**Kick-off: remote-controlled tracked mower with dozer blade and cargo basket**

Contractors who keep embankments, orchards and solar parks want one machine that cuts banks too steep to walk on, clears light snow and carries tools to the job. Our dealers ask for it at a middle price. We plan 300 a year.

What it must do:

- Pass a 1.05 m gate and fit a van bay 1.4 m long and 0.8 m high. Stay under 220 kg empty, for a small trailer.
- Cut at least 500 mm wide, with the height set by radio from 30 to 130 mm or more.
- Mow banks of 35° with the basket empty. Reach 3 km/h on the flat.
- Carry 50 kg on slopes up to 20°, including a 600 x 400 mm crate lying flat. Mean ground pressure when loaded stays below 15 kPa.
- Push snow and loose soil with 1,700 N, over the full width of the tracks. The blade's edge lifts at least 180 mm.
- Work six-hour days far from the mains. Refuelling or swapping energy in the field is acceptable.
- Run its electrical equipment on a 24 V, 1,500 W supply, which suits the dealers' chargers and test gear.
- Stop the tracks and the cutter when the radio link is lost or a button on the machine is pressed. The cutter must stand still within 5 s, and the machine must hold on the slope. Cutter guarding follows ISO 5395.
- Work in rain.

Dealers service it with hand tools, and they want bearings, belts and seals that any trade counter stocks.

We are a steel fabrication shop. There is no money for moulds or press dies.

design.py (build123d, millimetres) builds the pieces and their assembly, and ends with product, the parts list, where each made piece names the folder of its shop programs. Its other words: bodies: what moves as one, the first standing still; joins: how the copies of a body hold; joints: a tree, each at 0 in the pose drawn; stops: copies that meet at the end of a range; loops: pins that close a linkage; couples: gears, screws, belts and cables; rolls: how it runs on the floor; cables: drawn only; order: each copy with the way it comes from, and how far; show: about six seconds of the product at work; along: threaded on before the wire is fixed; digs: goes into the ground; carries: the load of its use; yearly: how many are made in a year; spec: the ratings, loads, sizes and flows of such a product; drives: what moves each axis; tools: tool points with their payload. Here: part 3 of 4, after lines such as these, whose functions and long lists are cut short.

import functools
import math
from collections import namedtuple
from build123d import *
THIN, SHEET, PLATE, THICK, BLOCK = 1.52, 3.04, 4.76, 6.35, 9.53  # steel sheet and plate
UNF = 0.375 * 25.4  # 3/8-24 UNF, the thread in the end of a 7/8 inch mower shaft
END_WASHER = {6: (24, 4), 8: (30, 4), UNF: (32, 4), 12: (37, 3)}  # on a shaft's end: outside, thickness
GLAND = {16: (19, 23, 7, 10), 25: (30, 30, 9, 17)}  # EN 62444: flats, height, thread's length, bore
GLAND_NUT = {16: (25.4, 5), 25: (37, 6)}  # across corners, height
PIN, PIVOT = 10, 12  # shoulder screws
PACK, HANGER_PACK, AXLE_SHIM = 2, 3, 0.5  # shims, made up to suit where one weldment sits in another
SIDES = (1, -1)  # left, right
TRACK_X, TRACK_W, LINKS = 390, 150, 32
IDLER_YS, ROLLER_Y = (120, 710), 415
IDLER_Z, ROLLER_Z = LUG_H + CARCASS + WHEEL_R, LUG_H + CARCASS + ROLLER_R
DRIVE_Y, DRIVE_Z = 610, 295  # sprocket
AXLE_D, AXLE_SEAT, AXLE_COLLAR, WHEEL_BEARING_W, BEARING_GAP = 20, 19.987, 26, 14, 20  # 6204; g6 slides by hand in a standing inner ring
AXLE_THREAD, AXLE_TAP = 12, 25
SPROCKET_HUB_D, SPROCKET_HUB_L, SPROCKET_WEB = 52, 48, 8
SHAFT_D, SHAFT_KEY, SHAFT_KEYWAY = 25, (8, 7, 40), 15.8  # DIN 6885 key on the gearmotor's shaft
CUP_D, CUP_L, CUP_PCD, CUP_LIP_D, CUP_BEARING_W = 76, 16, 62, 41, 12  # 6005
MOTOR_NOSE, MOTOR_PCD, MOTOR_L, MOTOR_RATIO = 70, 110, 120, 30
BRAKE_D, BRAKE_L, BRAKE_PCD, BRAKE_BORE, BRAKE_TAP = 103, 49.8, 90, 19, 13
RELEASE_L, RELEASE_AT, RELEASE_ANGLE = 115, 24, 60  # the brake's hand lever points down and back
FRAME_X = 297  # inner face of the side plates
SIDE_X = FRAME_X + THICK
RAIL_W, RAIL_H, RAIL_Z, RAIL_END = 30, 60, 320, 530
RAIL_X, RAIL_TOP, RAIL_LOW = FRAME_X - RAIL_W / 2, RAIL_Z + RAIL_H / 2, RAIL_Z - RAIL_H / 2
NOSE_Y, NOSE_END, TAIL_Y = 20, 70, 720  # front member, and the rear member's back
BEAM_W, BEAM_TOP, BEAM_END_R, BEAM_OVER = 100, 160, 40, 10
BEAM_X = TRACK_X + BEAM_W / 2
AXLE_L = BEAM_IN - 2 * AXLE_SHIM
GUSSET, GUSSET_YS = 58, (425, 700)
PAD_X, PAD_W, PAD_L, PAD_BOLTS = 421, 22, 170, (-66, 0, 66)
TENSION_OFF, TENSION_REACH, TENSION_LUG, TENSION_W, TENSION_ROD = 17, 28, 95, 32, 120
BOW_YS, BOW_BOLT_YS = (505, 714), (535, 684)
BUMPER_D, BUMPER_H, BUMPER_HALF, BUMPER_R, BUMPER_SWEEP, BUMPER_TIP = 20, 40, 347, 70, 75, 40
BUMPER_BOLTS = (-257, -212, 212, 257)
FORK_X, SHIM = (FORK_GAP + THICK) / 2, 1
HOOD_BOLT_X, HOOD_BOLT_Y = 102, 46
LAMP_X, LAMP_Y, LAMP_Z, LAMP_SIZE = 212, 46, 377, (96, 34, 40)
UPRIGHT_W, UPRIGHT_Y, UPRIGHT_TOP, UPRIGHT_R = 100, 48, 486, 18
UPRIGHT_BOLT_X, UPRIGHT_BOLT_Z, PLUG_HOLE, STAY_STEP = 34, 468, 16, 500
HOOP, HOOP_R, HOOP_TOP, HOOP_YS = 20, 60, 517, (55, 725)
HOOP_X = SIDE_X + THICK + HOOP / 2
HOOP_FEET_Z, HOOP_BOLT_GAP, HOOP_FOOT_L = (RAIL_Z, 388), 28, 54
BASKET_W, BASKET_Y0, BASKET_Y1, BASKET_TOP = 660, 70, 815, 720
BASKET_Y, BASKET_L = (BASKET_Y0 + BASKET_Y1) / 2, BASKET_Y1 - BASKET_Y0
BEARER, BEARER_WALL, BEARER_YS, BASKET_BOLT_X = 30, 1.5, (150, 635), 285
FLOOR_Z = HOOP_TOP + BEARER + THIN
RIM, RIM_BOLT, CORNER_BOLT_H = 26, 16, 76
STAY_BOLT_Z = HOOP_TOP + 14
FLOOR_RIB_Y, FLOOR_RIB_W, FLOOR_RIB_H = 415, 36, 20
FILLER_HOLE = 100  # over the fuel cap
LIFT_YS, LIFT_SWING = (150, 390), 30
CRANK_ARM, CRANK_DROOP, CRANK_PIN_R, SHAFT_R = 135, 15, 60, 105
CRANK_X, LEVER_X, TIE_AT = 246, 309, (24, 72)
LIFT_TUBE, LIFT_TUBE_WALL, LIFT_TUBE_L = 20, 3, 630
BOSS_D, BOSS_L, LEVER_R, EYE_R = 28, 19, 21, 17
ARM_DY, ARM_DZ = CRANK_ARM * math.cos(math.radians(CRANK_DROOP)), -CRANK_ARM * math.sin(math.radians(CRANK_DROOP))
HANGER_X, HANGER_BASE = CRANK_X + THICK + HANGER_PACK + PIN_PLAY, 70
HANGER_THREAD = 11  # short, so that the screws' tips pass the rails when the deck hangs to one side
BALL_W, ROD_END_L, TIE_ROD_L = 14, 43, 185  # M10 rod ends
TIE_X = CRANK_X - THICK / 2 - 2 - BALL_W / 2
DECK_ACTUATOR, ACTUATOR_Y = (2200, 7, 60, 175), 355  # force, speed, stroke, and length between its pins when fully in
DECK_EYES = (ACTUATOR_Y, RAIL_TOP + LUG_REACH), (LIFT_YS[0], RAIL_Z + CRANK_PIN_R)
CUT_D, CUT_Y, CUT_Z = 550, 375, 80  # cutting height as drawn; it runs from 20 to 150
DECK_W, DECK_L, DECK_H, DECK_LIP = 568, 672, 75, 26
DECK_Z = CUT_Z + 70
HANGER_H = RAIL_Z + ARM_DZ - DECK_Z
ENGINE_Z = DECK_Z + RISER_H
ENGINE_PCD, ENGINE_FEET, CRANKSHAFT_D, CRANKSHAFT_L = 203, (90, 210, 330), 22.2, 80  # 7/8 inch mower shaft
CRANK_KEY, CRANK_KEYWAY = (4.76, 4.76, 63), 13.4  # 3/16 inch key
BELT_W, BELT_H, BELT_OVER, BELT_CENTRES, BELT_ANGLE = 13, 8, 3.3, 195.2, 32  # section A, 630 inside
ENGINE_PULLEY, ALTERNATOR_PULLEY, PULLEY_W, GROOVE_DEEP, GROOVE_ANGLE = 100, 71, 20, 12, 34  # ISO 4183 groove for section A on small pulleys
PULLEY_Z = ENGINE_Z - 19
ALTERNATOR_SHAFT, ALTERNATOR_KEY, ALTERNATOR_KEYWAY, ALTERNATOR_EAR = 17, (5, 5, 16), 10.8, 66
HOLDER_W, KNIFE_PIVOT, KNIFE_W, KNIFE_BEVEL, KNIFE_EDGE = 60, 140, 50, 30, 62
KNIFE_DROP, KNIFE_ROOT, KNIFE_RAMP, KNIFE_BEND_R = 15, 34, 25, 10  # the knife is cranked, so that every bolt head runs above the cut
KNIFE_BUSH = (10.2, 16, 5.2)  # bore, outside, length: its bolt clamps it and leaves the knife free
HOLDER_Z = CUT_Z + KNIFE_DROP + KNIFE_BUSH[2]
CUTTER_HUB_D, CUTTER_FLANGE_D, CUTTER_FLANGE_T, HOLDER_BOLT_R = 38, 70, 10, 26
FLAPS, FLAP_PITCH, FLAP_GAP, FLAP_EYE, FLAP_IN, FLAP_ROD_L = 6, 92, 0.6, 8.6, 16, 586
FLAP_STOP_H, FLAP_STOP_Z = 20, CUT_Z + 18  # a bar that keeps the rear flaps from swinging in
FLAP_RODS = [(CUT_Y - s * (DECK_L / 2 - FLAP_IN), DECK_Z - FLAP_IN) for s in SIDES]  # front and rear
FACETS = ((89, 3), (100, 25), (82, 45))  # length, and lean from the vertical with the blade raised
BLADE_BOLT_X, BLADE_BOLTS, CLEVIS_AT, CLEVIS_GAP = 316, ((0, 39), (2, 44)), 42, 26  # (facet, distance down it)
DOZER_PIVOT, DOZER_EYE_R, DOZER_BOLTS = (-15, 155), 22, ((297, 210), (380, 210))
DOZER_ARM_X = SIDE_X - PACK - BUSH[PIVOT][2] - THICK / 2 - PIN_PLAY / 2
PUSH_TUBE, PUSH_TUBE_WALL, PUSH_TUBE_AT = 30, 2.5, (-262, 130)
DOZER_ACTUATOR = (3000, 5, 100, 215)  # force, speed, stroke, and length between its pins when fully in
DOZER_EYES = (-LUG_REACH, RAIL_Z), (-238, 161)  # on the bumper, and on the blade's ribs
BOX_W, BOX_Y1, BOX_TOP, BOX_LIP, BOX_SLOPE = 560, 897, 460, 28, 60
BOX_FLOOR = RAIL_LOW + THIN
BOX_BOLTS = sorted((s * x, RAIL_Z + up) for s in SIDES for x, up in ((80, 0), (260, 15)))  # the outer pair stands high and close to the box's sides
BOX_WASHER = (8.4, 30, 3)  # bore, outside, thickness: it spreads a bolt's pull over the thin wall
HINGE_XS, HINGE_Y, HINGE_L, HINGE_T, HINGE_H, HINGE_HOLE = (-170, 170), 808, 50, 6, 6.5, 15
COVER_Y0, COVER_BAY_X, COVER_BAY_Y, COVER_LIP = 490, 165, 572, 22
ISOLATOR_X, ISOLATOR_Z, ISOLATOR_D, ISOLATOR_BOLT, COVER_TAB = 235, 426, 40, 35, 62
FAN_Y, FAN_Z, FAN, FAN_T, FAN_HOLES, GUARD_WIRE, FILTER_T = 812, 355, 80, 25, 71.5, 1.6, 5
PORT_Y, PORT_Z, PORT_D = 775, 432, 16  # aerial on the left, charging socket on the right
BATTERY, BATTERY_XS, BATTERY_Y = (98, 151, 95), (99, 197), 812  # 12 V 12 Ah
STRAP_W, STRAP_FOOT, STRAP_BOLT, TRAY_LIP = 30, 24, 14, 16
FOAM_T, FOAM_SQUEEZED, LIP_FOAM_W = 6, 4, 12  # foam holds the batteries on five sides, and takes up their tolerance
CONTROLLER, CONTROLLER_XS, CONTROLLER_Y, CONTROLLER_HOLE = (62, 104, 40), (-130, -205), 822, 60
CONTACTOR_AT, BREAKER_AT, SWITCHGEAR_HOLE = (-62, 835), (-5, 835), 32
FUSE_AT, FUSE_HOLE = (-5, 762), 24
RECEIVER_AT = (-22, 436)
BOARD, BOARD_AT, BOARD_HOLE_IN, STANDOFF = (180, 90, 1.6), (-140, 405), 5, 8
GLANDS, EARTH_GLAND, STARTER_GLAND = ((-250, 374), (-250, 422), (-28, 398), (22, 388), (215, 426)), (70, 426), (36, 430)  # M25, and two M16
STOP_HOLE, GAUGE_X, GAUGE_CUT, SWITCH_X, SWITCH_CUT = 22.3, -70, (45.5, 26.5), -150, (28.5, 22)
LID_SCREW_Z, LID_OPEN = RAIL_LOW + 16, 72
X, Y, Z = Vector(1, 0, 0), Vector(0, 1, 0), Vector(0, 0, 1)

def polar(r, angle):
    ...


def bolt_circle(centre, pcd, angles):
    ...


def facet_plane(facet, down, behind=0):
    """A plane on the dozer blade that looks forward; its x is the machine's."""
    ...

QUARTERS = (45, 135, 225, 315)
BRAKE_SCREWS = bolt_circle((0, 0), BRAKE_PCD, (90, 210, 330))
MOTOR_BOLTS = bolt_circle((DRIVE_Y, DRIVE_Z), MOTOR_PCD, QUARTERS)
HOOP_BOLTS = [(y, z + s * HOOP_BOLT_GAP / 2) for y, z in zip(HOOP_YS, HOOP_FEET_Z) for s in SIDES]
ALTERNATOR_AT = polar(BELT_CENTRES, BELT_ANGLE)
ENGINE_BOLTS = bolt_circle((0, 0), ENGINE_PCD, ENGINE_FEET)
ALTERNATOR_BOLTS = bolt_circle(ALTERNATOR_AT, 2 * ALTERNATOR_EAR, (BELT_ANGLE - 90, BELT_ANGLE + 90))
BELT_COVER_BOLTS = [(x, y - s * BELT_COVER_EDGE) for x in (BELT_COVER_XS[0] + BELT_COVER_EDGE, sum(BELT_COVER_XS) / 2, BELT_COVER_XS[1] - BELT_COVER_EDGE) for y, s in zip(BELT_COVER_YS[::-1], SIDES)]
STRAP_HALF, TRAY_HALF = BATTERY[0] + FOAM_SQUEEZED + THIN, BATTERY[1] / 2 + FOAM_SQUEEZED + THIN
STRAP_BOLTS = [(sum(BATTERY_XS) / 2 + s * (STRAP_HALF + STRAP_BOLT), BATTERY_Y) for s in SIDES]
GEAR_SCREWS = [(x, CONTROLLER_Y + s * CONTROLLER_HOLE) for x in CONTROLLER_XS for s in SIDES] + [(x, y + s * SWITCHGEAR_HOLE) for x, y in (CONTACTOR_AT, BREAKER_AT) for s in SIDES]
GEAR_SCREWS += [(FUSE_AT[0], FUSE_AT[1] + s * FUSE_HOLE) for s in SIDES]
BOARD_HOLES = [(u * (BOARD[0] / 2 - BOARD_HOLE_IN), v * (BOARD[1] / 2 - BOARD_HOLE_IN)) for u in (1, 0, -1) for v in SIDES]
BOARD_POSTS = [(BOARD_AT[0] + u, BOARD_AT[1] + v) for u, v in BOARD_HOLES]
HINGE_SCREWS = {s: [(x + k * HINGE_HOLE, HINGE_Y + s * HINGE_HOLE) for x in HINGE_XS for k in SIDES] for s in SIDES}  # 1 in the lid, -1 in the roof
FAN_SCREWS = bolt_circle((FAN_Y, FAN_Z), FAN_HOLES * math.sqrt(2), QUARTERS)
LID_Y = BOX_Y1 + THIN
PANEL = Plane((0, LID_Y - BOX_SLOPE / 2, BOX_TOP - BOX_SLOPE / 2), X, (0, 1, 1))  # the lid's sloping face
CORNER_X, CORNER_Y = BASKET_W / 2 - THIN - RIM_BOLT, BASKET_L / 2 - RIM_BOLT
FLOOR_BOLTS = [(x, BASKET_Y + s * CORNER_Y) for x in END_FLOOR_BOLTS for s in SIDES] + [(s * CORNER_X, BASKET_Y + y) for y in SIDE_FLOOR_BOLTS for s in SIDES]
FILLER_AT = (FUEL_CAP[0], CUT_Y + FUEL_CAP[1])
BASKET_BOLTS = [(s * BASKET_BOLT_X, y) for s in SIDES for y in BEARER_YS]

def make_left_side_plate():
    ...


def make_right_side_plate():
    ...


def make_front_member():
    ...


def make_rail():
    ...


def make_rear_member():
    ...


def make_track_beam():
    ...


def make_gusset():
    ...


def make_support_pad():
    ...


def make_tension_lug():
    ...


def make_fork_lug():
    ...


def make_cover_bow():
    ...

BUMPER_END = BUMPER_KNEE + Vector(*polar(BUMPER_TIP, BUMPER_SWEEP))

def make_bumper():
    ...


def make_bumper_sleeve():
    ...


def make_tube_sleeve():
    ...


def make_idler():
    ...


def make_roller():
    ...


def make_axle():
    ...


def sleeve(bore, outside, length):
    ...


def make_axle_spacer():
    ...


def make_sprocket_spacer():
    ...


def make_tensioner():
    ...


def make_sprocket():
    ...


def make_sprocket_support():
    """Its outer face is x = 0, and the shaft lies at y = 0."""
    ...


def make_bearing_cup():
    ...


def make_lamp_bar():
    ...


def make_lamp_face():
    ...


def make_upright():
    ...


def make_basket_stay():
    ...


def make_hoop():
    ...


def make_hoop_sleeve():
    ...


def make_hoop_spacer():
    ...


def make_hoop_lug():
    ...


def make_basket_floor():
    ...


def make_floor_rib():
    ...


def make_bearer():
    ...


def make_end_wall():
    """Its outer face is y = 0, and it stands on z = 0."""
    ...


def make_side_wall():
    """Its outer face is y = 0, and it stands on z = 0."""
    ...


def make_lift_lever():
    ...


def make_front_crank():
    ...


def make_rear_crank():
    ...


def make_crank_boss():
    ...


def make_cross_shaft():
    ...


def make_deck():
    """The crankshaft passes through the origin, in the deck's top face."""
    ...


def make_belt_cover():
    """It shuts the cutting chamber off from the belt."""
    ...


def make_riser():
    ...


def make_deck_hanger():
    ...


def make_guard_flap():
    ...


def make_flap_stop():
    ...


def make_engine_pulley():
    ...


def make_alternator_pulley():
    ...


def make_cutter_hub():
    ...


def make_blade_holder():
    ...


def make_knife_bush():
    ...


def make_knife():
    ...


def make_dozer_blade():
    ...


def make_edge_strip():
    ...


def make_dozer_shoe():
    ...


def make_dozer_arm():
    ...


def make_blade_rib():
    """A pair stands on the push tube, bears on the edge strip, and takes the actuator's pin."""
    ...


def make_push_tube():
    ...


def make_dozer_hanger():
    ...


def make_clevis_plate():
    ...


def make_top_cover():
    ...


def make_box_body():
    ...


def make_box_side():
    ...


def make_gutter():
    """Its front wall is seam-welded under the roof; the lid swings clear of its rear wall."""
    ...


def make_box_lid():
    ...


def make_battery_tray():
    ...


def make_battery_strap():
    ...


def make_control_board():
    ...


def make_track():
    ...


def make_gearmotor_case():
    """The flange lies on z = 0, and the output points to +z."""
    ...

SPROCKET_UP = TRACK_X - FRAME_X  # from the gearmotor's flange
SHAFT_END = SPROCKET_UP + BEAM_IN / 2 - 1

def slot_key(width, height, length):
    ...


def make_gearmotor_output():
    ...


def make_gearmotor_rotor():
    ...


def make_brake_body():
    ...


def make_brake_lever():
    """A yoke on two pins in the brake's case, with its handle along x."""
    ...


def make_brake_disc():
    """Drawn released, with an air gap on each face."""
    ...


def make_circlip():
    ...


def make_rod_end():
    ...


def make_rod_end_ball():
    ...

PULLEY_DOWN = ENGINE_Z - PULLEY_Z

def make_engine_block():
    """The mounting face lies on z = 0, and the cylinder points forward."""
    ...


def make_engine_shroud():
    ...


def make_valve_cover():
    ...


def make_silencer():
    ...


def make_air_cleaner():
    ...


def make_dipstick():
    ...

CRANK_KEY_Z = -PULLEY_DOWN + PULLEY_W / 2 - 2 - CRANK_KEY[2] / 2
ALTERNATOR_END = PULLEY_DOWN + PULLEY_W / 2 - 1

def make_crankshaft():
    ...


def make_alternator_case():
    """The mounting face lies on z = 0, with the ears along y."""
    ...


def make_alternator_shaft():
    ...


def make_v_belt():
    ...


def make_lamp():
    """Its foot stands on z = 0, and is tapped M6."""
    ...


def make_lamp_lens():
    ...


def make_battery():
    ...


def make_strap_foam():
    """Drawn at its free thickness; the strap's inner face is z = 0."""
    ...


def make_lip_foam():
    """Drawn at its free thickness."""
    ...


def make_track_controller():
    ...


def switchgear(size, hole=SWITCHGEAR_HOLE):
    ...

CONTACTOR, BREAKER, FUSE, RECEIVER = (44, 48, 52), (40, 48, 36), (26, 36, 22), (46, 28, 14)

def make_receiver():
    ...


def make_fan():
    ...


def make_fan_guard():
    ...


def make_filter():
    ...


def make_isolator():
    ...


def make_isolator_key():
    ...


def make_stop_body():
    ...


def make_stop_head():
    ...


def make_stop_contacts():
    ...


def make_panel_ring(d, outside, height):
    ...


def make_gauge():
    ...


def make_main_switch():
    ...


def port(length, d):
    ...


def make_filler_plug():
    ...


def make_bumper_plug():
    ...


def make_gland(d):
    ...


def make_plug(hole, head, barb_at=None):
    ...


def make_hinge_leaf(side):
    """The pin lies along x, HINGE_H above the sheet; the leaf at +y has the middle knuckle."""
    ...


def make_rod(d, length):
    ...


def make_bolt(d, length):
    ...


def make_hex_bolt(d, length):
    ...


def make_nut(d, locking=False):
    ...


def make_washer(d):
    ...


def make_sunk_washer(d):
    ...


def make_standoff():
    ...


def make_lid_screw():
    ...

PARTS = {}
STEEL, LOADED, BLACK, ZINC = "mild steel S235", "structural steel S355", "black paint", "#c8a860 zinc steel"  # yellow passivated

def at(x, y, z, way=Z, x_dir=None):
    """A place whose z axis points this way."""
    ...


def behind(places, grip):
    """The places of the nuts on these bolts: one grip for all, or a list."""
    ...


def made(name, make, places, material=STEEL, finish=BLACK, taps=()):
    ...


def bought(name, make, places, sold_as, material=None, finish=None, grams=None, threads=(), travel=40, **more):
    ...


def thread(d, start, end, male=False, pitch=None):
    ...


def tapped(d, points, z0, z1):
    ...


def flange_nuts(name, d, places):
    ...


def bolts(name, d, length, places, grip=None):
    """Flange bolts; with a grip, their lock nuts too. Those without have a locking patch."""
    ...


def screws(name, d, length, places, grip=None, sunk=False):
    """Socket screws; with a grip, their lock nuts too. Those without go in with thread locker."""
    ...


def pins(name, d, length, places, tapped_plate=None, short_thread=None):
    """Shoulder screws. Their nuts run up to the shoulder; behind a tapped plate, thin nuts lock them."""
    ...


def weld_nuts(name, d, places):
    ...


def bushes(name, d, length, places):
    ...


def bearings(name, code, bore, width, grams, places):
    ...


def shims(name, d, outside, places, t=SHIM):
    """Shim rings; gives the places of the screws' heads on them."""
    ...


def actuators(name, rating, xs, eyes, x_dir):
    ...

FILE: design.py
def glands(name, d, points, insert):
    """Cable glands in the rear box's front wall, and their lock nuts."""
    places = [at(x, TAIL_Y, z, -Y, Z) for x, z in points]
    bought(name, lambda: make_gland(d), places, f"cable gland M{d} x 1.5 {insert}, nylon, IP68", "PA6", "black plastic", 0.03 * d**2, [thread(d, (0, 0, 0), (0, 0, -GLAND[d][2]), male=True, pitch=1.5)], travel=12)
    bought(f"{name} nut", lambda: make_panel_ring(d, *GLAND_NUT[d]), behind(places, THIN), f"lock nut M{d} x 1.5, nylon", "PA6", "black plastic", 2, [thread(d, (0, 0, 0), (0, 0, GLAND_NUT[d][1]), pitch=1.5)], travel=12)


def both(x, y, z):
    """Left and right, without a turn."""
    return [Pos(s * x, y, z) for s in SIDES]


def outward(x, points):
    """Left and right at each (y, z), with z pointing away from the middle; a negative x makes it point inward."""
    return [at(s * abs(x), y, z, math.copysign(s, s * x) * X, Z) for s in SIDES for y, z in points]


HERE = [Location()]

# Frame
made("Left side plate", make_left_side_plate, HERE)
made("Right side plate", make_right_side_plate, HERE)
made("Front member", make_front_member, HERE)
made("Rear member", make_rear_member, [Pos(0, TAIL_Y - RAIL_W / 2, RAIL_Z)])
made("Rail", make_rail, both(RAIL_X, 0, RAIL_Z))
made("Track beam", make_track_beam, both(TRACK_X, 0, 0))
made("Gusset", make_gusset, [at(s * SIDE_X, y, BEAM_TOP + THICK, Z, s * X) for s in SIDES for y in GUSSET_YS])
made("Support pad", make_support_pad, both(PAD_X, DRIVE_Y, BEAM_TOP), taps=tapped(8, [(0, y) for y in PAD_BOLTS], 0, BLOCK))
TENSIONERS = [(s * TRACK_X + k * BEAM_W / 2, y, k, inward) for s in SIDES for y, inward in zip(IDLER_YS, SIDES) for k in SIDES]
made("Tension lug", make_tension_lug, [at(x, y + inward * TENSION_LUG, IDLER_Z, Y, k * Z) for x, y, k, inward in TENSIONERS])
made("Cover bow", make_cover_bow, both(RAIL_X, 0, 0))
made("Fork lug", make_fork_lug, [Pos(s * RAIL_X + k * FORK_X, ACTUATOR_Y, RAIL_TOP) for s in SIDES for k in SIDES] + [at(k * FORK_X, 0, RAIL_Z, -Y, X) for k in SIDES])
weld_nuts("Bumper weld nut", 10, [at(x, NOSE_Y + SHEET, RAIL_Z, Y, X) for x in BUMPER_BOLTS])
weld_nuts("Lamp bar weld nut", 8, [at(s * HOOD_BOLT_X, HOOD_BOLT_Y, RAIL_TOP - SHEET, -Z) for s in SIDES])
weld_nuts("Bow weld nut", 6, [at(s * RAIL_X, y, BOX_TOP - THIN - PLATE, -Z) for s in SIDES for y in BOW_BOLT_YS])
weld_nuts("Hoop weld nut", 8, outward(-FRAME_X, HOOP_BOLTS))
made("Bumper", make_bumper, [Pos(0, BUMPER_D / 2, RAIL_Z)])
bought("Bumper plug", make_bumper_plug, [at(s * BUMPER_END.X, BUMPER_END.Y + BUMPER_D / 2, RAIL_Z, (*polar(1, 90 - s * (90 - BUMPER_SWEEP)), 0), Z) for s in SIDES],
       f"ribbed tube plug for tube {BUMPER_H} x {BUMPER_D} x 1-2", "LDPE", "black plastic", 5, travel=15)
made("Bumper sleeve", make_bumper_sleeve, [at(x, BUMPER_D / 2, RAIL_Z, -Y) for x in BUMPER_BOLTS])
made("Tube sleeve", make_tube_sleeve, [at(x, TAIL_Y - RAIL_W / 2, z, Y) for x, z in BOX_BOLTS] + [Pos(x, y, HOOP_TOP + BEARER / 2) for y in BEARER_YS for x in (BASKET_BOLT_X, -BASKET_BOLT_X)])
bolts("Bumper", 10, 35, [at(x, 0, RAIL_Z, -Y) for x in BUMPER_BOLTS])

# Wheels: front idler, roller and rear idler, on the left and then on the right
WHEEL_NAMES = [f"{side} {wheel}" for side in ("left", "right") for wheel in ("front idler", "roller", "rear idler")]
WHEELS = [at(s * TRACK_X, y, z, X, Z) for s in SIDES for y, z in ((IDLER_YS[0], IDLER_Z), (ROLLER_Y, ROLLER_Z), (IDLER_YS[1], IDLER_Z))]


def hub_ends(out, wheels=WHEELS):
    return [w * Rot(turn, 0, 0) * Pos(0, 0, out) for w in wheels for turn in (0, 180)]


IDLERS, ROLLERS = [w for k, w in enumerate(WHEELS) if k % 3 != 1], WHEELS[1::3]
made("Idler", make_idler, IDLERS, "cast iron")
made("Roller", make_roller, ROLLERS, "cast iron")
made("Axle", make_axle, WHEELS, "steel C45", "zinc steel", taps=[thread(AXLE_THREAD, (0, 0, s * AXLE_L / 2), (0, 0, s * (AXLE_L / 2 - AXLE_TAP))) for s in SIDES])
made("Axle spacer", make_axle_spacer, hub_ends(BEARING_GAP / 2 + WHEEL_BEARING_W), finish="zinc steel")
bearings("Wheel bearing", "6204-2RS C3", AXLE_D, WHEEL_BEARING_W, 105, hub_ends(BEARING_GAP / 2))  # C3 clearance, as the outer ring is pressed
bought("Circlip", make_circlip, hub_ends(BEARING_GAP / 2 + WHEEL_BEARING_W + 0.05), "bore circlip DIN 472 47 x 1.75, groove 49.5 x 1.85", "spring steel", "blackened spring steel", 6.5, flexible=True)
bolts("Idler", AXLE_THREAD, 25, hub_ends(BEAM_W / 2 + PLATE, IDLERS))
shims("Axle", 13, AXLE_COLLAR, hub_ends(AXLE_L / 2), AXLE_SHIM)
bought("Roller washer", lambda: make_washer(AXLE_THREAD), hub_ends(BEAM_W / 2, ROLLERS), "large washer 13 x 37 x 3, zinc plated, ISO 7093", "steel", ZINC, travel=5)
bolts("Roller", AXLE_THREAD, 25, hub_ends(BEAM_W / 2 + END_WASHER[AXLE_THREAD][1], ROLLERS))
made("Tensioner", make_tensioner, [at(x, y, IDLER_Z, k * X, -inward * k * Z) for x, y, k, inward in TENSIONERS], finish=ZINC,
     taps=[thread(10, (0, TENSION_REACH - PLATE, TENSION_OFF), (0, TENSION_REACH, TENSION_OFF))])
bought("Tension rod", lambda: make_rod(10, TENSION_ROD), [at(x + k * TENSION_OFF, y + inward * (TENSION_REACH - PLATE - 1), IDLER_Z, -inward * Y) for x, y, k, inward in TENSIONERS], f"ROD M10x{TENSION_ROD}", finish=ZINC)
bought("Tension nut", lambda: make_nut(10), [at(x + k * TENSION_OFF, y + inward * seat, IDLER_Z, j * inward * Y, Z) for x, y, k, inward in TENSIONERS
                                             for seat, j in ((TENSION_REACH, 1), (TENSION_LUG - THICK / 2, -1), (TENSION_LUG + THICK / 2, 1))], "ISO4032 M10", finish=ZINC)

# Track drives
DRIVES = outward(FRAME_X, [(DRIVE_Y, DRIVE_Z)])
GEARMOTOR = f"brushless planetary gearbox motor 24 V 750 W 3000 rpm, reducer {MOTOR_RATIO}:1, 64 N m, Hall sensors, IP65"
bought("Gearmotor case", make_gearmotor_case, DRIVES, GEARMOTOR, "aluminium", BLACK, 3900,
       tapped(8, bolt_circle((0, 0), MOTOR_PCD, QUARTERS), 0, -14) + tapped(5, BRAKE_SCREWS, -MOTOR_L, BRAKE_TAP - MOTOR_L))
bought("Gearmotor output", make_gearmotor_output, DRIVES, GEARMOTOR, "steel", "steel", 900, tapped(8, [(0, 0)], SHAFT_END, SHAFT_END - 20))
bought("Gearmotor rotor", make_gearmotor_rotor, DRIVES, GEARMOTOR, "steel", "steel", 700)
bolts("Gearmotor", 8, 20, outward(SIDE_X, MOTOR_BOLTS))
BRAKES = [d * Pos(0, 0, -MOTOR_L) * Rot(0, 180, 0) for d in DRIVES]
BRAKE = "spring-applied brake 8 N m, 24 V, bore 19, 103 x 49.8, flange, enclosed IP65, with latching hand release"
bought("Brake body", make_brake_body, BRAKES, BRAKE, STEEL, "zinc steel", 1787)
bought("Brake disc", make_brake_disc, BRAKES, BRAKE, "steel hub, aluminium disc with linings", "dark grey paint", 144)
bought("Brake lever", make_brake_lever, [b * Rot(0, 0, -s * RELEASE_ANGLE) for b, s in zip(BRAKES, SIDES)], BRAKE, STEEL, "zinc steel", 90)
screws("Brake", 5, 60, [b * Pos(x, y, BRAKE_L) for b in BRAKES for x, y in BRAKE_SCREWS])
made("Sprocket", make_sprocket, [d * Pos(0, 0, SPROCKET_UP) for d in DRIVES], "cast steel")
bought("Sprocket key", lambda: slot_key(*SHAFT_KEY), [d * Pos(SHAFT_KEYWAY - 0.3, 0, SPROCKET_UP) for d in DRIVES], "parallel key DIN 6885 A 8 x 7 x 40", "steel C45", "steel")
made("Sprocket spacer", make_sprocket_spacer, outward(TRACK_X + SPROCKET_HUB_L / 2, [(DRIVE_Y, DRIVE_Z)]), finish="zinc steel")
made("Sprocket support", make_sprocket_support, [at(s * BEAM_X, DRIVE_Y, 0, Z, s * X) for s in SIDES])
made("Bearing cup", make_bearing_cup, outward(BEAM_X - SHEET, [(DRIVE_Y, DRIVE_Z)]), "aluminium 6061-T6", "aluminium", taps=tapped(6, bolt_circle((0, 0), CUP_PCD, QUARTERS), 0, -CUP_L))
bearings("Sprocket bearing", "6005-2RS", SHAFT_D, CUP_BEARING_W, 80, outward(BEAM_X - SHEET - CUP_BEARING_W, [(DRIVE_Y, DRIVE_Z)]))
bolts("Cup", 6, 16, outward(BEAM_X, bolt_circle((DRIVE_Y, DRIVE_Z), CUP_PCD, QUARTERS)))
bolts("Support", 8, 12, [at(s * PAD_X, DRIVE_Y + y, BEAM_TOP + BLOCK + SHEET) for s in SIDES for y in PAD_BOLTS])
bought("Sprocket washer", lambda: make_washer(8), outward(BEAM_X - SHEET, [(DRIVE_Y, DRIVE_Z)]), "shaft end washer 8.5 x 30 x 4, zinc plated", "steel", ZINC, travel=5)
bolts("Sprocket", 8, 20, outward(BEAM_X - SHEET + END_WASHER[8][1], [(DRIVE_Y, DRIVE_Z)]))
bought("Track", make_track, both(TRACK_X, 0, 0), f"endless rubber track belt {TRACK_W} x 60 x {LINKS}, on steel cords and cross bars", "rubber", "#2b2b2d rubber", 9000)

# Deck lift
PIVOTS = [(y, RAIL_Z) for y in LIFT_YS]

ARM_ENDS = [(y + ARM_DY, RAIL_Z + ARM_DZ) for y in LIFT_YS]
TIE_ENDS = [(y + TIE_AT[0], RAIL_Z + TIE_AT[1]) for y in LIFT_YS]
BOSS_X = CRANK_X - THICK / 2 + BOSS_L
made("Cross shaft", make_cross_shaft, [Pos(0, LIFT_YS[0], RAIL_Z + SHAFT_R)], LOADED)
bought("Shaft plug", lambda: make_plug(LIFT_TUBE - 2 * LIFT_TUBE_WALL + 0.08, LIFT_TUBE), outward(LIFT_TUBE_L / 2, [(LIFT_YS[0], RAIL_Z + SHAFT_R)]),
       f"ribbed tube plug for round tube {LIFT_TUBE} x {LIFT_TUBE_WALL}", "LDPE", "black plastic", 1, travel=10)
made("Lift lever", make_lift_lever, both(LEVER_X, *PIVOTS[0]))
made("Front crank", make_front_crank, both(CRANK_X, *PIVOTS[0]), taps=[thread(8, (-THICK / 2, 0, CRANK_PIN_R), (THICK / 2, 0, CRANK_PIN_R))])
made("Rear crank", make_rear_crank, both(CRANK_X, *PIVOTS[1]))
made("Crank boss", make_crank_boss, outward(BOSS_X - BOSS_L, PIVOTS) + outward(DOZER_ARM_X + THICK / 2 - BOSS_L, [DOZER_PIVOT]))  # the dozer arms take the same boss
bushes("Pivot bush", PIVOT, 20, outward(BOSS_X, PIVOTS))
bushes("Arm bush", PIN, 8, outward(THICK / 2 - CRANK_X, ARM_ENDS))
shims("Pivot", PIVOT, 18, outward(RAIL_W - FRAME_X, PIVOTS), PACK)
pins("Front pivot", PIVOT, 70, outward(LEVER_X + THICK / 2, PIVOTS[:1]))
pins("Rear pivot", PIVOT, 55, outward(FRAME_X, PIVOTS[1:]))
HANGER_HEADS = outward(THICK / 2 + 16 - HANGER_X, ARM_ENDS)
shims("Hanger", PIN, 16, outward(THICK / 2 - HANGER_X, ARM_ENDS) + behind(HANGER_HEADS, 0), HANGER_PACK)  # one pack each side of the crank
pins("Hanger", PIN, 16, HANGER_HEADS, tapped_plate=THICK, short_thread=HANGER_THREAD)
pins("Lever", PIN, 65, shims("Lever", PIN, 16, outward(LEVER_X + THICK / 2, DECK_EYES[1:]), PACK), tapped_plate=THICK)
bolts("Tie", 10, 35, outward(CRANK_X + THICK / 2, TIE_ENDS), THICK + 2 + BALL_W)
bought("Tie washer", lambda: sleeve(10.2, 14, 2), outward(THICK / 2 - CRANK_X, TIE_ENDS), "rod end spacer 10 x 14 x 2", "steel", "zinc steel", travel=40)
TIES = [at(s * TIE_X, y, z, way * Y, X) for s in SIDES for (y, z), way in zip(TIE_ENDS, (-1, 1))]
ROD_END = "rod end SI10 T/K, M10, PTFE lined"
bought("Rod end", make_rod_end, TIES, ROD_END, "zinc steel", "zinc steel", 55, tapped(10, [(0, 0)], -ROD_END_L, 20 - ROD_END_L))
bought("Rod end ball", make_rod_end_ball, TIES, ROD_END, "bearing steel", "chrome", 17)
bought("Tie rod", lambda: make_rod(10, TIE_ROD_L), [at(s * TIE_X, (sum(LIFT_YS) + TIE_ROD_L) / 2 + TIE_AT[0], TIE_ENDS[0][1], Y) for s in SIDES], f"ROD M10x{TIE_ROD_L}")
bought("Tie rod nut", lambda: make_nut(10), behind(TIES, ROD_END_L), "ISO4032 M10", finish=ZINC)
DECK_PUSH = actuators("Deck actuator", DECK_ACTUATOR, [s * RAIL_X for s in SIDES], DECK_EYES, X)
pins("Deck actuator", PIN, 35, shims("Deck actuator", PIN, 16, outward(FORK_X + THICK / 2 - RAIL_X, DECK_EYES[:1])))

# Deck, engine and cutter
ON_RISER = Pos(0, CUT_Y, ENGINE_Z)
ALTERNATOR = ON_RISER * Pos(*ALTERNATOR_AT) * Rot(0, 0, BELT_ANGLE)
made("Deck", make_deck, [Pos(0, CUT_Y, DECK_Z)])
made("Riser", make_riser, [Pos(0, CUT_Y, DECK_Z)])
weld_nuts("Deck weld nut", 6, [Pos(x, CUT_Y + y, DECK_Z) for x, y in BELT_COVER_BOLTS])
made("Belt cover", make_belt_cover, [Pos(0, CUT_Y, DECK_Z - SHEET)])
bolts("Belt cover", 6, 12, [at(x, CUT_Y + y, DECK_Z - SHEET - THIN, -Z) for x, y in BELT_COVER_BOLTS])
made("Flap stop", make_flap_stop, [Pos(0, FLAP_RODS[1][0] + FLAP_EYE / 2 - 1, FLAP_STOP_Z)])
made("Deck hanger", make_deck_hanger, [Pos(s * HANGER_X, y, DECK_Z) for s in SIDES for y, _ in ARM_ENDS], taps=[thread(8, (-THICK / 2, 0, HANGER_H), (THICK / 2, 0, HANGER_H))])
made("Guard flap", make_guard_flap, [at((k - (FLAPS - 1) / 2) * FLAP_PITCH, *rod, Z, s * X) for s, rod in zip(SIDES, FLAP_RODS) for k in range(FLAPS)])
bought("Flap rod", lambda: make_rod(8, FLAP_ROD_L), [at(FLAP_ROD_L / 2, *rod, X) for rod in FLAP_RODS], f"ROD M8x{FLAP_ROD_L}", travel=FLAP_ROD_L)
bought("Flap inner nut", lambda: make_nut(8), outward(SHEET - DECK_W / 2, FLAP_RODS), "ISO4035 M8", finish=ZINC)
flange_nuts("Flap nut", 8, outward(DECK_W / 2, FLAP_RODS))
# The flywheel brake and the engine's drag, 10 N m, stop flywheel and cutter, 0.07 kg m2, in 2.2 s
ENGINE = ("vertical-shaft petrol engine 224 cc, 4.5 kW at 3000 rpm, 24 V starter with solenoid, recoil start, tank 1.2 l, "
          "spring-applied flywheel brake 8 N m with 24 V release, shaft 22.2 x 80 tapped 3/8-24 UNF")
bought("Engine block", make_engine_block, [ON_RISER], ENGINE, "aluminium", "dark grey paint", 7900, tapped(8, ENGINE_BOLTS, 0, 18))
bought("Engine shroud", make_engine_shroud, [ON_RISER], ENGINE, "PP", "black plastic", 2600)
bought("Engine valve cover", make_valve_cover, [ON_RISER], ENGINE, "steel", "zinc steel", 150)
bought("Engine silencer", make_silencer, [ON_RISER], ENGINE, "steel", BLACK, 700)
bought("Engine air cleaner", make_air_cleaner, [ON_RISER], ENGINE, "PP", "black plastic", 300)
bought("Engine dipstick", make_dipstick, [ON_RISER], ENGINE, "PA6", "black plastic", 80)
bought("Engine crankshaft", make_crankshaft, [ON_RISER], ENGINE, "steel", "steel", 3100, tapped(UNF, [(0, 0)], -CRANKSHAFT_L, 28 - CRANKSHAFT_L))
bolts("Engine", 8, 20, [ON_RISER * at(x, y, -SHEET, -Z) for x, y in ENGINE_BOLTS])
bought("Crankshaft key", lambda: slot_key(*CRANK_KEY), [ON_RISER * Pos(CRANK_KEYWAY - 0.2, 0, CRANK_KEY_Z)], "parallel key 3/16 x 3/16 x 2 1/2 inch, round ends", "steel C45", "steel")
made("Engine pulley", make_engine_pulley, [Pos(0, CUT_Y, PULLEY_Z)], finish="zinc steel")
made("Cutter hub", make_cutter_hub, [Pos(0, CUT_Y, HOLDER_Z + BLOCK)], "steel C45", "zinc steel", taps=tapped(8, [(0, s * HOLDER_BOLT_R) for s in SIDES], 0, CUTTER_FLANGE_T))
made("Blade holder", make_blade_holder, [Pos(0, CUT_Y, HOLDER_Z)], LOADED)
bought("Cutter washer", lambda: make_washer(UNF), [at(0, CUT_Y, HOLDER_Z, -Z)], "hardened blade washer 10 x 32 x 4, zinc plated", "steel", ZINC, travel=5)
CUTTER_BOLT_L = 1.25 * 25.4
bought("Cutter bolt", lambda: make_bolt(UNF, CUTTER_BOLT_L), [at(0, CUT_Y, HOLDER_Z - END_WASHER[UNF][1], -Z)], "hex flange bolt 3/8-24 UNF x 1 1/4 inch, grade 8, zinc plated, with thread-locking patch",
       "steel", ZINC, threads=[thread(UNF, (0, 0, 0), (0, 0, -CUTTER_BOLT_L), male=True)], travel=34)
bolts("Holder", 8, 20, [at(0, CUT_Y + s * HOLDER_BOLT_R, HOLDER_Z, -Z) for s in SIDES])
made("Knife", make_knife, [at(0, CUT_Y + s * KNIFE_PIVOT, CUT_Z, Z, s * X) for s in SIDES], "alloy steel 42CrMo4", "blackened steel")
KNIFE_BOLTS = [at(0, CUT_Y + s * KNIFE_PIVOT, CUT_Z + KNIFE_DROP, -Z) for s in SIDES]
made("Knife bush", make_knife_bush, [p * Pos(0, 0, -KNIFE_BUSH[2]) for p in KNIFE_BOLTS], "steel C45", "blackened steel")
bolts("Knife", 10, 30, KNIFE_BOLTS, KNIFE_BUSH[2] + BLOCK)
GENERATOR = "permanent-magnet alternator 28 V 1500 W at 4200 rpm, with rectifier and regulator"
bought("Alternator case", make_alternator_case, [ALTERNATOR], GENERATOR, "aluminium", "aluminium", 2200, tapped(8, [(0, s * ALTERNATOR_EAR) for s in SIDES], 0, 14))
bought("Alternator shaft", make_alternator_shaft, [ALTERNATOR], GENERATOR, "steel", "steel", 1000, tapped(6, [(0, 0)], -ALTERNATOR_END, 18 - ALTERNATOR_END))
bought("Alternator key", lambda: slot_key(*ALTERNATOR_KEY), [ALTERNATOR * Pos(ALTERNATOR_KEYWAY - 0.3, 0, -PULLEY_DOWN)], "parallel key DIN 6885 A 5 x 5 x 16", "steel C45", "steel")
made("Alternator pulley", make_alternator_pulley, [ALTERNATOR * Pos(0, 0, -PULLEY_DOWN)], finish="zinc steel")
bought("Pulley washer", lambda: make_sunk_washer(6), [ALTERNATOR * at(0, 0, -PULLEY_DOWN - PULLEY_W / 2, -Z)], "countersunk shaft end washer 6.6 x 24 x 4, zinc plated", "steel", ZINC, travel=5)
screws("Pulley", 6, 20, [ALTERNATOR * at(0, 0, -PULLEY_DOWN - PULLEY_W / 2 - END_WASHER[6][1], -Z)], sunk=True)
bolts("Alternator", 8, 16, [ON_RISER * at(x, y, -SHEET, -Z) for x, y in ALTERNATOR_BOLTS])
bought("V-belt", make_v_belt, [Pos(0, CUT_Y, PULLEY_Z) * Rot(0, 0, BELT_ANGLE)], "cogged V-belt AX, 13 x 8, inside length 630", "rubber", "black rubber", 69)

# Dozer
made("Dozer blade", make_dozer_blade, HERE, LOADED)  # it pushes snow and loose soil, and has no cutting edge
made("Edge strip", make_edge_strip, [Location(facet_plane(2, FACETS[2][0], SHEET))], LOADED)
made("Blade rib", make_blade_rib, both(FORK_X, 0, 0))
made("Dozer shoe", make_dozer_shoe, both(BLADE_BOLT_X, 0, 0))
made("Dozer arm", make_dozer_arm, both(DOZER_ARM_X, 0, 0))
made("Push tube", make_push_tube, [Pos(0, *PUSH_TUBE_AT)])
made("Dozer hanger", make_dozer_hanger, both(SIDE_X + THICK / 2, 0, 0))
made("Clevis plate", make_clevis_plate, [Location(facet_plane(1, CLEVIS_AT, SHEET)) * Rot(180, 0, 0)], taps=tapped(8, [(0, s * CLEVIS_GAP / 2) for s in SIDES], 0, BLOCK))
bolts("Blade", 10, 25, [Location(facet_plane(facet, down)) * Pos(s * BLADE_BOLT_X, 0) for s in SIDES for facet, down in BLADE_BOLTS], [2 * SHEET, 2 * SHEET + PLATE] * 2)
bolts("Clevis", 8, 12, [Location(facet_plane(1, CLEVIS_AT)) * Pos(0, s * CLEVIS_GAP / 2) for s in SIDES])
bolts("Dozer hanger", 8, 25, outward(-FRAME_X, DOZER_BOLTS), 2 * THICK)
bushes("Dozer bush", PIVOT, 20, outward(DOZER_ARM_X + THICK / 2, [DOZER_PIVOT]))
pins("Dozer pivot", PIVOT, 35, outward(SIDE_X + THICK + 2 * PACK, [DOZER_PIVOT]))
shims("Dozer pivot", PIVOT, 18, [p for x in (-SIDE_X, SIDE_X + THICK, SIDE_X + THICK + PACK) for p in outward(x, [DOZER_PIVOT])], PACK)  # one pack between hanger and bush, two under the head
DOZER_PUSH = actuators("Dozer actuator", DOZER_ACTUATOR, [0], DOZER_EYES, -X)
pins("Dozer actuator", PIN, 35, shims("Dozer actuator", PIN, 16, [at(FORK_X + THICK / 2, *eye, X) for eye in DOZER_EYES]))

# Lamps, upright and basket
made("Lamp bar", make_lamp_bar, HERE)
made("Lamp face", make_lamp_face, [at(0, NOSE_Y + THIN / 2, 0, Z, s * X) for s in SIDES])
made("Upright", make_upright, HERE)
bolts("Lamp bar", 8, 16, [at(s * HOOD_BOLT_X, HOOD_BOLT_Y, RAIL_TOP + THIN) for s in SIDES])
LAMP = "LED work lamp 24 V 18 W, 12 LEDs, IP67, foot tapped M6"
bought("Lamp", make_lamp, both(LAMP_X, LAMP_Y, RAIL_TOP), LAMP, "aluminium", BLACK, 150, tapped(6, [(0, 0)], 0, 12))
bought("Lamp lens", make_lamp_lens, both(LAMP_X, LAMP_Y, RAIL_TOP), LAMP, "PC", "#c8ccd0 plastic", 20)
bolts("Lamp", 6, 12, behind(both(LAMP_X, LAMP_Y, RAIL_TOP), SHEET))
bought("Hole plug", lambda: make_plug(PLUG_HOLE, PLUG_HOLE + 5, SHEET), [at(0, UPRIGHT_Y, UPRIGHT_BOLT_Z, -Y)], f"snap-in hole plug for a {PLUG_HOLE} mm hole", "LDPE", "black plastic", 1, travel=10)
made("Basket stay", make_basket_stay, HERE)
bolts("Upright", 8, 16, [at(s * UPRIGHT_BOLT_X, UPRIGHT_Y, UPRIGHT_BOLT_Z, -Y) for s in SIDES], 2 * SHEET)
bolts("Stay", 8, 16, [at(0, BASKET_Y0, STAY_BOLT_Z, -Y)], THIN + SHEET)
made("Hoop", make_hoop, both(HOOP_X, 0, 0))
made("Hoop sleeve", make_hoop_sleeve, outward(HOOP_X, HOOP_BOLTS))
made("Hoop lug", make_hoop_lug, [at(s * (HOOP_X - HOOP / 2), y, HOOP_TOP, Z, s * Y) for s in SIDES for y in BEARER_YS])
made("Hoop spacer", make_hoop_spacer, both(SIDE_X + THICK / 2, HOOP_YS[1], HOOP_FEET_Z[1]))  # in front, the dozer hanger takes its place
bolts("Hoop", 8, 40, outward(HOOP_X + HOOP / 2, HOOP_BOLTS))
made("Basket floor", make_basket_floor, HERE)
bought("Filler plug", make_filler_plug, [Pos(*FILLER_AT, FLOOR_Z)], f"blind rubber grommet for a {FILLER_HOLE} mm hole, NBR", "rubber", "black rubber", 35, travel=10)
made("Bearer", make_bearer, [Pos(0, y, HOOP_TOP + BEARER / 2) for y in BEARER_YS])
made("Floor rib", make_floor_rib, [Pos(0, FLOOR_RIB_Y, 0)])  # welded, so that no bolt head stands under the crate
made("End wall", make_end_wall, [at(0, BASKET_Y - s * BASKET_L / 2, FLOOR_Z, Z, s * X) for s in SIDES])
made("Side wall", make_side_wall, [at(s * (BASKET_W / 2 - THIN), BASKET_Y, FLOOR_Z, Z, s * Y) for s in SIDES])
bolts("Wall", 6, 12, [at(x, y, FLOOR_Z + THIN) for x, y in FLOOR_BOLTS], 2 * THIN)
CORNERS = [(s, BASKET_Y + k * CORNER_Y) for s in SIDES for k in SIDES]
bolts("Corner", 6, 12, [at(s * CORNER_X, y, BASKET_TOP) for s, y in CORNERS] + [at(s * BASKET_W / 2, y, FLOOR_Z + CORNER_BOLT_H, s * X) for s, y in CORNERS], 2 * THIN)
bolts("Basket", 8, 50, [at(x, y, FLOOR_Z) for x, y in BASKET_BOLTS], THIN + BEARER + PLATE)

# Cover, rear box and electrics
made("Top cover", make_top_cover, HERE)
bolts("Cover", 6, 12, [at(s * RAIL_X, y, BOX_TOP) for s in SIDES for y in BOW_BOLT_YS])
ISOLATOR = "battery isolator switch 24 V 200 A, IP67, with red key and terminal boots"
ON_TAB = at(ISOLATOR_X, COVER_Y0, ISOLATOR_Z, -Y, X)
bought("Isolator", make_isolator, [ON_TAB], ISOLATOR, "PA6", "black plastic", 110)
bought("Isolator key", make_isolator_key, [ON_TAB], ISOLATOR, "PA6", "#a01820 plastic", 10)
bolts("Isolator", 6, 16, [ON_TAB * Pos(s * ISOLATOR_BOLT, 0, 4) for s in SIDES], 4 + THIN)
made("Box body", make_box_body, HERE)
made("Box side", make_box_side, both(BOX_W / 2 - THIN / 2, 0, 0))
made("Gutter", make_gutter, [Pos(0, HINGE_Y, BOX_TOP - THIN)])
made("Box lid", make_box_lid, HERE)
BOX_SEATS = [at(x, TAIL_Y + THIN, z, Y) for x, z in BOX_BOLTS]
bought("Box washer", lambda: sleeve(*BOX_WASHER), BOX_SEATS, "large washer {} x {} x {}, zinc plated".format(*BOX_WASHER), "steel", ZINC)
bought("Box bolt", lambda: make_hex_bolt(8, 45), [p * Pos(0, 0, BOX_WASHER[2]) for p in BOX_SEATS], "ISO4017 M8x45", finish=ZINC)  # its low head lets the battery tray pass
flange_nuts("Box nut", 8, behind(BOX_SEATS, THIN + RAIL_W))
HINGE = f"torque hinge {HINGE_L} x {HINGE_L}, 1.2 N m, for M5, with a stop"  # the lid asks up to 1.9 N m of the pair
bought("Hinge fixed leaf", lambda: make_hinge_leaf(-1), [Pos(x, HINGE_Y, BOX_TOP) for x in HINGE_XS], HINGE, "zinc", BLACK, 60)
bought("Hinge moving leaf", lambda: make_hinge_leaf(1), [Pos(x, HINGE_Y, BOX_TOP) for x in HINGE_XS], HINGE, "zinc", BLACK, 60)
screws("Roof hinge", 5, 16, [Pos(x, y, BOX_TOP + HINGE_T) for x, y in HINGE_SCREWS[-1]], HINGE_T + THIN, sunk=True)
screws("Lid hinge", 5, 16, [Pos(x, y, BOX_TOP + HINGE_T) for x, y in HINGE_SCREWS[1]], HINGE_T + THIN, sunk=True)
weld_nuts("Lid weld nut", 6, [at(0, BOX_Y1 - THIN, LID_SCREW_Z, -Y)])
bought("Lid screw", make_lid_screw, [at(0, LID_Y, LID_SCREW_Z, Y)], "star knob screw M6 x 10, with nylon locking patch", "PA6 on steel", "black plastic", 9, [thread(6, (0, 0, 0), (0, 0, -10), male=True)], travel=12)
bought("Battery", make_battery, [Pos(x, BATTERY_Y, BOX_FLOOR + THIN) for x in BATTERY_XS], "sealed lead-acid battery 12 V 12 Ah, M5 screw terminals", "ABS", "dark grey plastic", 3600)
made("Battery tray", make_battery_tray, [Pos(sum(BATTERY_XS) / 2, BATTERY_Y, BOX_FLOOR)])
made("Battery strap", make_battery_strap, [Pos(sum(BATTERY_XS) / 2, BATTERY_Y, BOX_FLOOR + THIN)])
bought("Lip foam", make_lip_foam, [at(sum(BATTERY_XS) / 2, BATTERY_Y + s * (TRAY_HALF - THIN), BOX_FLOOR + TRAY_LIP - LIP_FOAM_W / 2, -s * Y, X) for s in SIDES],
       f"self-adhesive EPDM foam strip {LIP_FOAM_W} x {FOAM_T}", "foam", "black rubber", 2, travel=10)
bought("Strap foam", make_strap_foam, [Pos(sum(BATTERY_XS) / 2, BATTERY_Y, BOX_FLOOR + THIN + BATTERY[2] + FOAM_SQUEEZED)], f"self-adhesive EPDM foam strip {STRAP_W} x {FOAM_T}", "foam", "black rubber", 9)
bolts("Strap", 6, 12, [at(x, y, RAIL_LOW, -Z) for x, y in STRAP_BOLTS], 3 * THIN)
bought("Track controller", make_track_controller, [Pos(x, CONTROLLER_Y, BOX_FLOOR) for x in CONTROLLER_XS], "brushless motor controller 24 V, 40 A rated, 80 A peak, Hall and servo-pulse inputs", "aluminium", BLACK, 380)
bought("Contactor", lambda: switchgear(CONTACTOR), [Pos(*CONTACTOR_AT, BOX_FLOOR)], "DC contactor 200 A, coil 24 V 0.3 A", "PA6", "black plastic", 280)
bought("Breaker", lambda: switchgear(BREAKER), [Pos(*BREAKER_AT, BOX_FLOOR)], "thermal circuit breaker (resettable fuse) 120 A, 48 V DC", "PA6", "black plastic", 110)
bought("Engine fuse", lambda: switchgear(FUSE, FUSE_HOLE), [Pos(*FUSE_AT, BOX_FLOOR)], "bolt-down fuse 80 A, 32 V DC, in its holder", "PA6", "black plastic", 40)
screws("Switchgear", 4, 10, [Pos(x, y, BOX_FLOOR + 2) for x, y in GEAR_SCREWS], 2 + THIN)
bought("Standoff", make_standoff, [at(x, TAIL_Y, z, Y) for x, z in BOARD_POSTS], f"STANDOFF M3x{STANDOFF}", travel=10)
ON_POSTS = at(BOARD_AT[0], TAIL_Y + STANDOFF, BOARD_AT[1], Y, -X)
made("Control board", make_control_board, [ON_POSTS], "FR4", "green")
screws("Board", 3, 6, [ON_POSTS * Pos(u, v, BOARD[2]) for u, v in BOARD_HOLES])
bought("Receiver", make_receiver, [at(RECEIVER_AT[0], TAIL_Y + THIN, RECEIVER_AT[1], Y, X)], "radio receiver 2.4 GHz, 10 channels, 5 V 0.1 A, with serial output and fail-safe switch output", "ABS", "black plastic", 18)
bought("Filter", make_filter, outward(THIN - BOX_W / 2, [(FAN_Y, FAN_Z)]), "washable fan filter 80 x 80, stainless mesh in a frame", "ABS", "black plastic", 12)
screws("Filter", 4, 12, [at(BOX_W / 2, y, z, X) for y, z in FAN_SCREWS], THIN + FILTER_T)
bought("Fan", make_fan, [at(THIN + FILTER_T - BOX_W / 2, FAN_Y, FAN_Z, X, Y)], "cooling fan 8025, 24 V 2.4 W, IP55", "PBT-GF30", "black plastic", 74)
bought("Fan guard", make_fan_guard, [at(THIN + FILTER_T + FAN_T - BOX_W / 2, FAN_Y, FAN_Z, X, Y)], "wire finger guard 80 x 80", "steel", "chrome", 16)
screws("Fan", 4, 40, [at(-BOX_W / 2, y, z, -X) for y, z in FAN_SCREWS], THIN + FILTER_T + FAN_T + GUARD_WIRE)
PORT_THREAD = [thread(PORT_D, (0, 0, 0), (0, 0, -12), male=True, pitch=1)]
PORTS = outward(BOX_W / 2, [(PORT_Y, PORT_Z)])
bought("Aerial", lambda: port(25, 13), PORTS[:1], "stub aerial 2.4 GHz, M16 bulkhead", "TPU", "black plastic", 20, PORT_THREAD, travel=15)
bought("Charging socket", lambda: port(12, 18), PORTS[1:], "circular socket GX16, 2 pins, 7 A, with cap", "zinc", "black plastic", 15, PORT_THREAD, travel=15)
bought("Port nut", lambda: make_panel_ring(PORT_D, 22, 3), behind(PORTS, THIN), "panel nut M16 x 1", "brass", "nickel", 3, [thread(PORT_D, (0, 0, 0), (0, 0, 3), pitch=1)], travel=14)
glands("Cable gland", 25, GLANDS, "with multi-hole insert")
glands("Earth gland", 16, [EARTH_GLAND], "for cable 4.5 to 10")
glands("Starter gland", 16, [STARTER_GLAND], "for cable 4.5 to 10")
STOP, ON_PANEL = "emergency stop switch LA38, 22 mm, twist release, 2 NC, 10 A", Location(PANEL)
bought("Stop button body", make_stop_body, [ON_PANEL], STOP, "PA6", "#e8c010 plastic", 14, [thread(22, (0, 0, -0.5), (0, 0, -13), male=True, pitch=1.5)], travel=20)
bought("Stop button head", make_stop_head, [ON_PANEL], STOP, "PA6", "red plastic", 14)
bought("Stop button nut", lambda: make_panel_ring(22, 30, 6), behind([ON_PANEL], THIN), STOP, "PA6", "grey plastic", 4, [thread(22, (0, 0, 0), (0, 0, 6), pitch=1.5)], travel=15)
bought("Stop button contacts", make_stop_contacts, [ON_PANEL], STOP, "PA6", "grey plastic", 28)
bought("Voltage gauge", make_gauge, [ON_PANEL * Pos(GAUGE_X, 0)], "panel voltmeter 48 x 29, 8 to 48 V, 0.02 A", "ABS", "black plastic", 20, travel=25)
bought("Main switch", make_main_switch, [ON_PANEL * Pos(SWITCH_X, 0)], "sealed rocker switch KCD4, 2-pole, 16 A", "PA6", "red plastic", 14, travel=25)

def copies(name):
    piece = PARTS[name].make()
    return [place * piece for place in PARTS[name].places]


if __name__ == "__main__":
    assembly = Compound(children=[
        *copies("Left side plate"),  # Left side plate
        *copies("Right side plate"),  # Right side plate
        *copies("Front member"),  # Front member
        *copies("Rear member"),  # Rear member
        *copies("Rail"),  # Rail
        *copies("Track beam"),  # Track beam
        *copies("Gusset"),  # Gusset
        *copies("Support pad"),  # Support pad
        *copies("Tension lug"),  # Tension lug
        *copies("Cover bow"),  # Cover bow
        *copies("Fork lug"),  # Fork lug
        *copies("Bumper weld nut"),  # Bumper weld nut
        *copies("Lamp bar weld nut"),  # Lamp bar weld nut
        *copies("Bow weld nut"),  # Bow weld nut
        *copies("Hoop weld nut"),  # Hoop weld nut
        *copies("Bumper"),  # Bumper
        *copies("Bumper plug"),  # Bumper plug
        *copies("Bumper sleeve"),  # Bumper sleeve
        *copies("Tube sleeve"),  # Tube sleeve
        *copies("Bumper bolt"),  # Bumper bolt
        *copies("Idler"),  # Idler
        *copies("Roller"),  # Roller
        *copies("Axle"),  # Axle
        *copies("Axle spacer"),  # Axle spacer
        *copies("Wheel bearing inner ring"),  # Wheel bearing inner ring
        *copies("Wheel bearing outer ring"),  # Wheel bearing outer ring
        *copies("Circlip"),  # Circlip
        *copies("Idler bolt"),  # Idler bolt
        *copies("Axle shim"),  # Axle shim
        *copies("Roller washer"),  # Roller washer
        *copies("Roller bolt"),  # Roller bolt
        *copies("Tensioner"),  # Tensioner
        *copies("Tension rod"),  # Tension rod
        *copies("Tension nut"),  # Tension nut
        *copies("Gearmotor case"),  # Gearmotor case
        *copies("Gearmotor output"),  # Gearmotor output
        *copies("Gearmotor rotor"),  # Gearmotor rotor
        *copies("Gearmotor bolt"),  # Gearmotor bolt
        *copies("Brake body"),  # Brake body
        *copies("Brake disc"),  # Brake disc
        *copies("Brake lever"),  # Brake lever
        *copies("Brake screw"),  # Brake screw
        *copies("Sprocket"),  # Sprocket
        *copies("Sprocket key"),  # Sprocket key
        *copies("Sprocket spacer"),  # Sprocket spacer
        *copies("Sprocket support"),  # Sprocket support
        *copies("Bearing cup"),  # Bearing cup
        *copies("Sprocket bearing inner ring"),  # Sprocket bearing inner ring
        *copies("Sprocket bearing outer ring"),  # Sprocket bearing outer ring
        *copies("Cup bolt"),  # Cup bolt
        *copies("Support bolt"),  # Support bolt
        *copies("Sprocket washer"),  # Sprocket washer
        *copies("Sprocket bolt"),  # Sprocket bolt
        *copies("Track"),  # Track
        *copies("Cross shaft"),  # Cross shaft
        *copies("Shaft plug"),  # Shaft plug
        *copies("Lift lever"),  # Lift lever
        *copies("Front crank"),  # Front crank
        *copies("Rear crank"),  # Rear crank
        *copies("Crank boss"),  # Crank boss
        *copies("Pivot bush"),  # Pivot bush
        *copies("Arm bush"),  # Arm bush
        *copies("Pivot shim"),  # Pivot shim
        *copies("Front pivot screw"),  # Front pivot screw
        *copies("Front pivot nut"),  # Front pivot nut
        *copies("Rear pivot screw"),  # Rear pivot screw
        *copies("Rear pivot nut"),  # Rear pivot nut
        *copies("Hanger shim"),  # Hanger shim
        *copies("Hanger screw"),  # Hanger screw
        *copies("Hanger nut"),  # Hanger nut
        *copies("Lever shim"),  # Lever shim
        *copies("Lever screw"),  # Lever screw
        *copies("Lever nut"),  # Lever nut
        *copies("Tie bolt"),  # Tie bolt
        *copies("Tie nut"),  # Tie nut
        *copies("Tie washer"),  # Tie washer
        *copies("Rod end"),  # Rod end
        *copies("Rod end ball"),  # Rod end ball
        *copies("Tie rod"),  # Tie rod
        *copies("Tie rod nut"),  # Tie rod nut
        *copies("Deck actuator housing"),  # Deck actuator housing
        *copies("Deck actuator rod"),  # Deck actuator rod
        *copies("Deck actuator shim"),  # Deck actuator shim
        *copies("Deck actuator screw"),  # Deck actuator screw
        *copies("Deck actuator nut"),  # Deck actuator nut
        *copies("Deck"),  # Deck
        *copies("Riser"),  # Riser
        *copies("Deck weld nut"),  # Deck weld nut
        *copies("Belt cover"),  # Belt cover
        *copies("Belt cover bolt"),  # Belt cover bolt
        *copies("Flap stop"),  # Flap stop
        *copies("Deck hanger"),  # Deck hanger
        *copies("Guard flap"),  # Guard flap
        *copies("Flap rod"),  # Flap rod
        *copies("Flap inner nut"),  # Flap inner nut
        *copies("Flap nut"),  # Flap nut
        *copies("Engine block"),  # Engine block
        *copies("Engine shroud"),  # Engine shroud
        *copies("Engine valve cover"),  # Engine valve cover
        *copies("Engine silencer"),  # Engine silencer
        *copies("Engine air cleaner"),  # Engine air cleaner
        *copies("Engine dipstick"),  # Engine dipstick
        *copies("Engine crankshaft"),  # Engine crankshaft
        *copies("Engine bolt"),  # Engine bolt
        *copies("Crankshaft key"),  # Crankshaft key
        *copies("Engine pulley"),  # Engine pulley
        *copies("Cutter hub"),  # Cutter hub
        *copies("Blade holder"),  # Blade holder
        *copies("Cutter washer"),  # Cutter washer
        *copies("Cutter bolt"),  # Cutter bolt
        *copies("Holder bolt"),  # Holder bolt
        *copies("Knife"),  # Knife
        *copies("Knife bush"),  # Knife bush
        *copies("Knife bolt"),  # Knife bolt
        *copies("Knife nut"),  # Knife nut
        *copies("Alternator case"),  # Alternator case
        *copies("Alternator shaft"),  # Alternator shaft
        *copies("Alternator key"),  # Alternator key
        *copies("Alternator pulley"),  # Alternator pulley
        *copies("Pulley washer"),  # Pulley washer
        *copies("Pulley screw"),  # Pulley screw
        *copies("Alternator bolt"),  # Alternator bolt
        *copies("V-belt"),  # V-belt
        *copies("Dozer blade"),  # Dozer blade
        *copies("Edge strip"),  # Edge strip
        *copies("Blade rib"),  # Blade rib
        *copies("Dozer shoe"),  # Dozer shoe
        *copies("Dozer arm"),  # Dozer arm
        *copies("Push tube"),  # Push tube
        *copies("Dozer hanger"),  # Dozer hanger
        *copies("Clevis plate"),  # Clevis plate
        *copies("Blade bolt"),  # Blade bolt
        *copies("Blade nut"),  # Blade nut
        *copies("Clevis bolt"),  # Clevis bolt
        *copies("Dozer hanger bolt"),  # Dozer hanger bolt
        *copies("Dozer hanger nut"),  # Dozer hanger nut
        *copies("Dozer bush"),  # Dozer bush
        *copies("Dozer pivot screw"),  # Dozer pivot screw
        *copies("Dozer pivot nut"),  # Dozer pivot nut
        *copies("Dozer pivot shim"),  # Dozer pivot shim
        *copies("Dozer actuator housing"),  # Dozer actuator housing
        *copies("Dozer actuator rod"),  # Dozer actuator rod
        *copies("Dozer actuator shim"),  # Dozer actuator shim
        *copies("Dozer actuator screw"),  # Dozer actuator screw
        *copies("Dozer actuator nut"),  # Dozer actuator nut
        *copies("Lamp bar"),  # Lamp bar
        *copies("Lamp face"),  # Lamp face
        *copies("Upright"),  # Upright
        *copies("Lamp bar bolt"),  # Lamp bar bolt
        *copies("Lamp"),  # Lamp
        *copies("Lamp lens"),  # Lamp lens
        *copies("Lamp bolt"),  # Lamp bolt
        *copies("Hole plug"),  # Hole plug
        *copies("Basket stay"),  # Basket stay
        *copies("Upright bolt"),  # Upright bolt
        *copies("Upright nut"),  # Upright nut
        *copies("Stay bolt"),  # Stay bolt
        *copies("Stay nut"),  # Stay nut
        *copies("Hoop"),  # Hoop
        *copies("Hoop sleeve"),  # Hoop sleeve
        *copies("Hoop lug"),  # Hoop lug
        *copies("Hoop spacer"),  # Hoop spacer
        *copies("Hoop bolt"),  # Hoop bolt
        *copies("Basket floor"),  # Basket floor
        *copies("Filler plug"),  # Filler plug
        *copies("Bearer"),  # Bearer
        *copies("Floor rib"),  # Floor rib
        *copies("End wall"),  # End wall
        *copies("Side wall"),  # Side wall
        *copies("Wall bolt"),  # Wall bolt
        *copies("Wall nut"),  # Wall nut
        *copies("Corner bolt"),  # Corner bolt
        *copies("Corner nut"),  # Corner nut
        *copies("Basket bolt"),  # Basket bolt
        *copies("Basket nut"),  # Basket nut
        *copies("Top cover"),  # Top cover
        *copies("Cover bolt"),  # Cover bolt
        *copies("Isolator"),  # Isolator
        *copies("Isolator key"),  # Isolator key
        *copies("Isolator bolt"),  # Isolator bolt
        *copies("Isolator nut"),  # Isolator nut
        *copies("Box body"),  # Box body
        *copies("Box side"),  # Box side
        *copies("Gutter"),  # Gutter
        *copies("Box lid"),  # Box lid
        *copies("Box washer"),  # Box washer
        *copies("Box bolt"),  # Box bolt
        *copies("Box nut"),  # Box nut
        *copies("Hinge fixed leaf"),  # Hinge fixed leaf
        *copies("Hinge moving leaf"),  # Hinge moving leaf
        *copies("Roof hinge screw"),  # Roof hinge screw
        *copies("Roof hinge nut"),  # Roof hinge nut
        *copies("Lid hinge screw"),  # Lid hinge screw
        *copies("Lid hinge nut"),  # Lid hinge nut
        *copies("Lid weld nut"),  # Lid weld nut
        *copies("Lid screw"),  # Lid screw
        *copies("Battery"),  # Battery
        *copies("Battery tray"),  # Battery tray
        *copies("Battery strap"),  # Battery strap
        *copies("Lip foam"),  # Lip foam
        *copies("Strap foam"),  # Strap foam
        *copies("Strap bolt"),  # Strap bolt
        *copies("Strap nut"),  # Strap nut
        *copies("Track controller"),  # Track controller
        *copies("Contactor"),  # Contactor
        *copies("Breaker"),  # Breaker
        *copies("Engine fuse"),  # Engine fuse
        *copies("Switchgear screw"),  # Switchgear screw
        *copies("Switchgear nut"),  # Switchgear nut
        *copies("Standoff"),  # Standoff
        *copies("Control board"),  # Control board
        *copies("Board screw"),  # Board screw
        *copies("Receiver"),  # Receiver
        *copies("Filter"),  # Filter
        *copies("Filter screw"),  # Filter screw
        *copies("Filter nut"),  # Filter nut
        *copies("Fan"),  # Fan
        *copies("Fan guard"),  # Fan guard
        *copies("Fan screw"),  # Fan screw
        *copies("Fan nut"),  # Fan nut
        *copies("Aerial"),  # Aerial
        *copies("Charging socket"),  # Charging socket
        *copies("Port nut"),  # Port nut
        *copies("Cable gland"),  # Cable gland
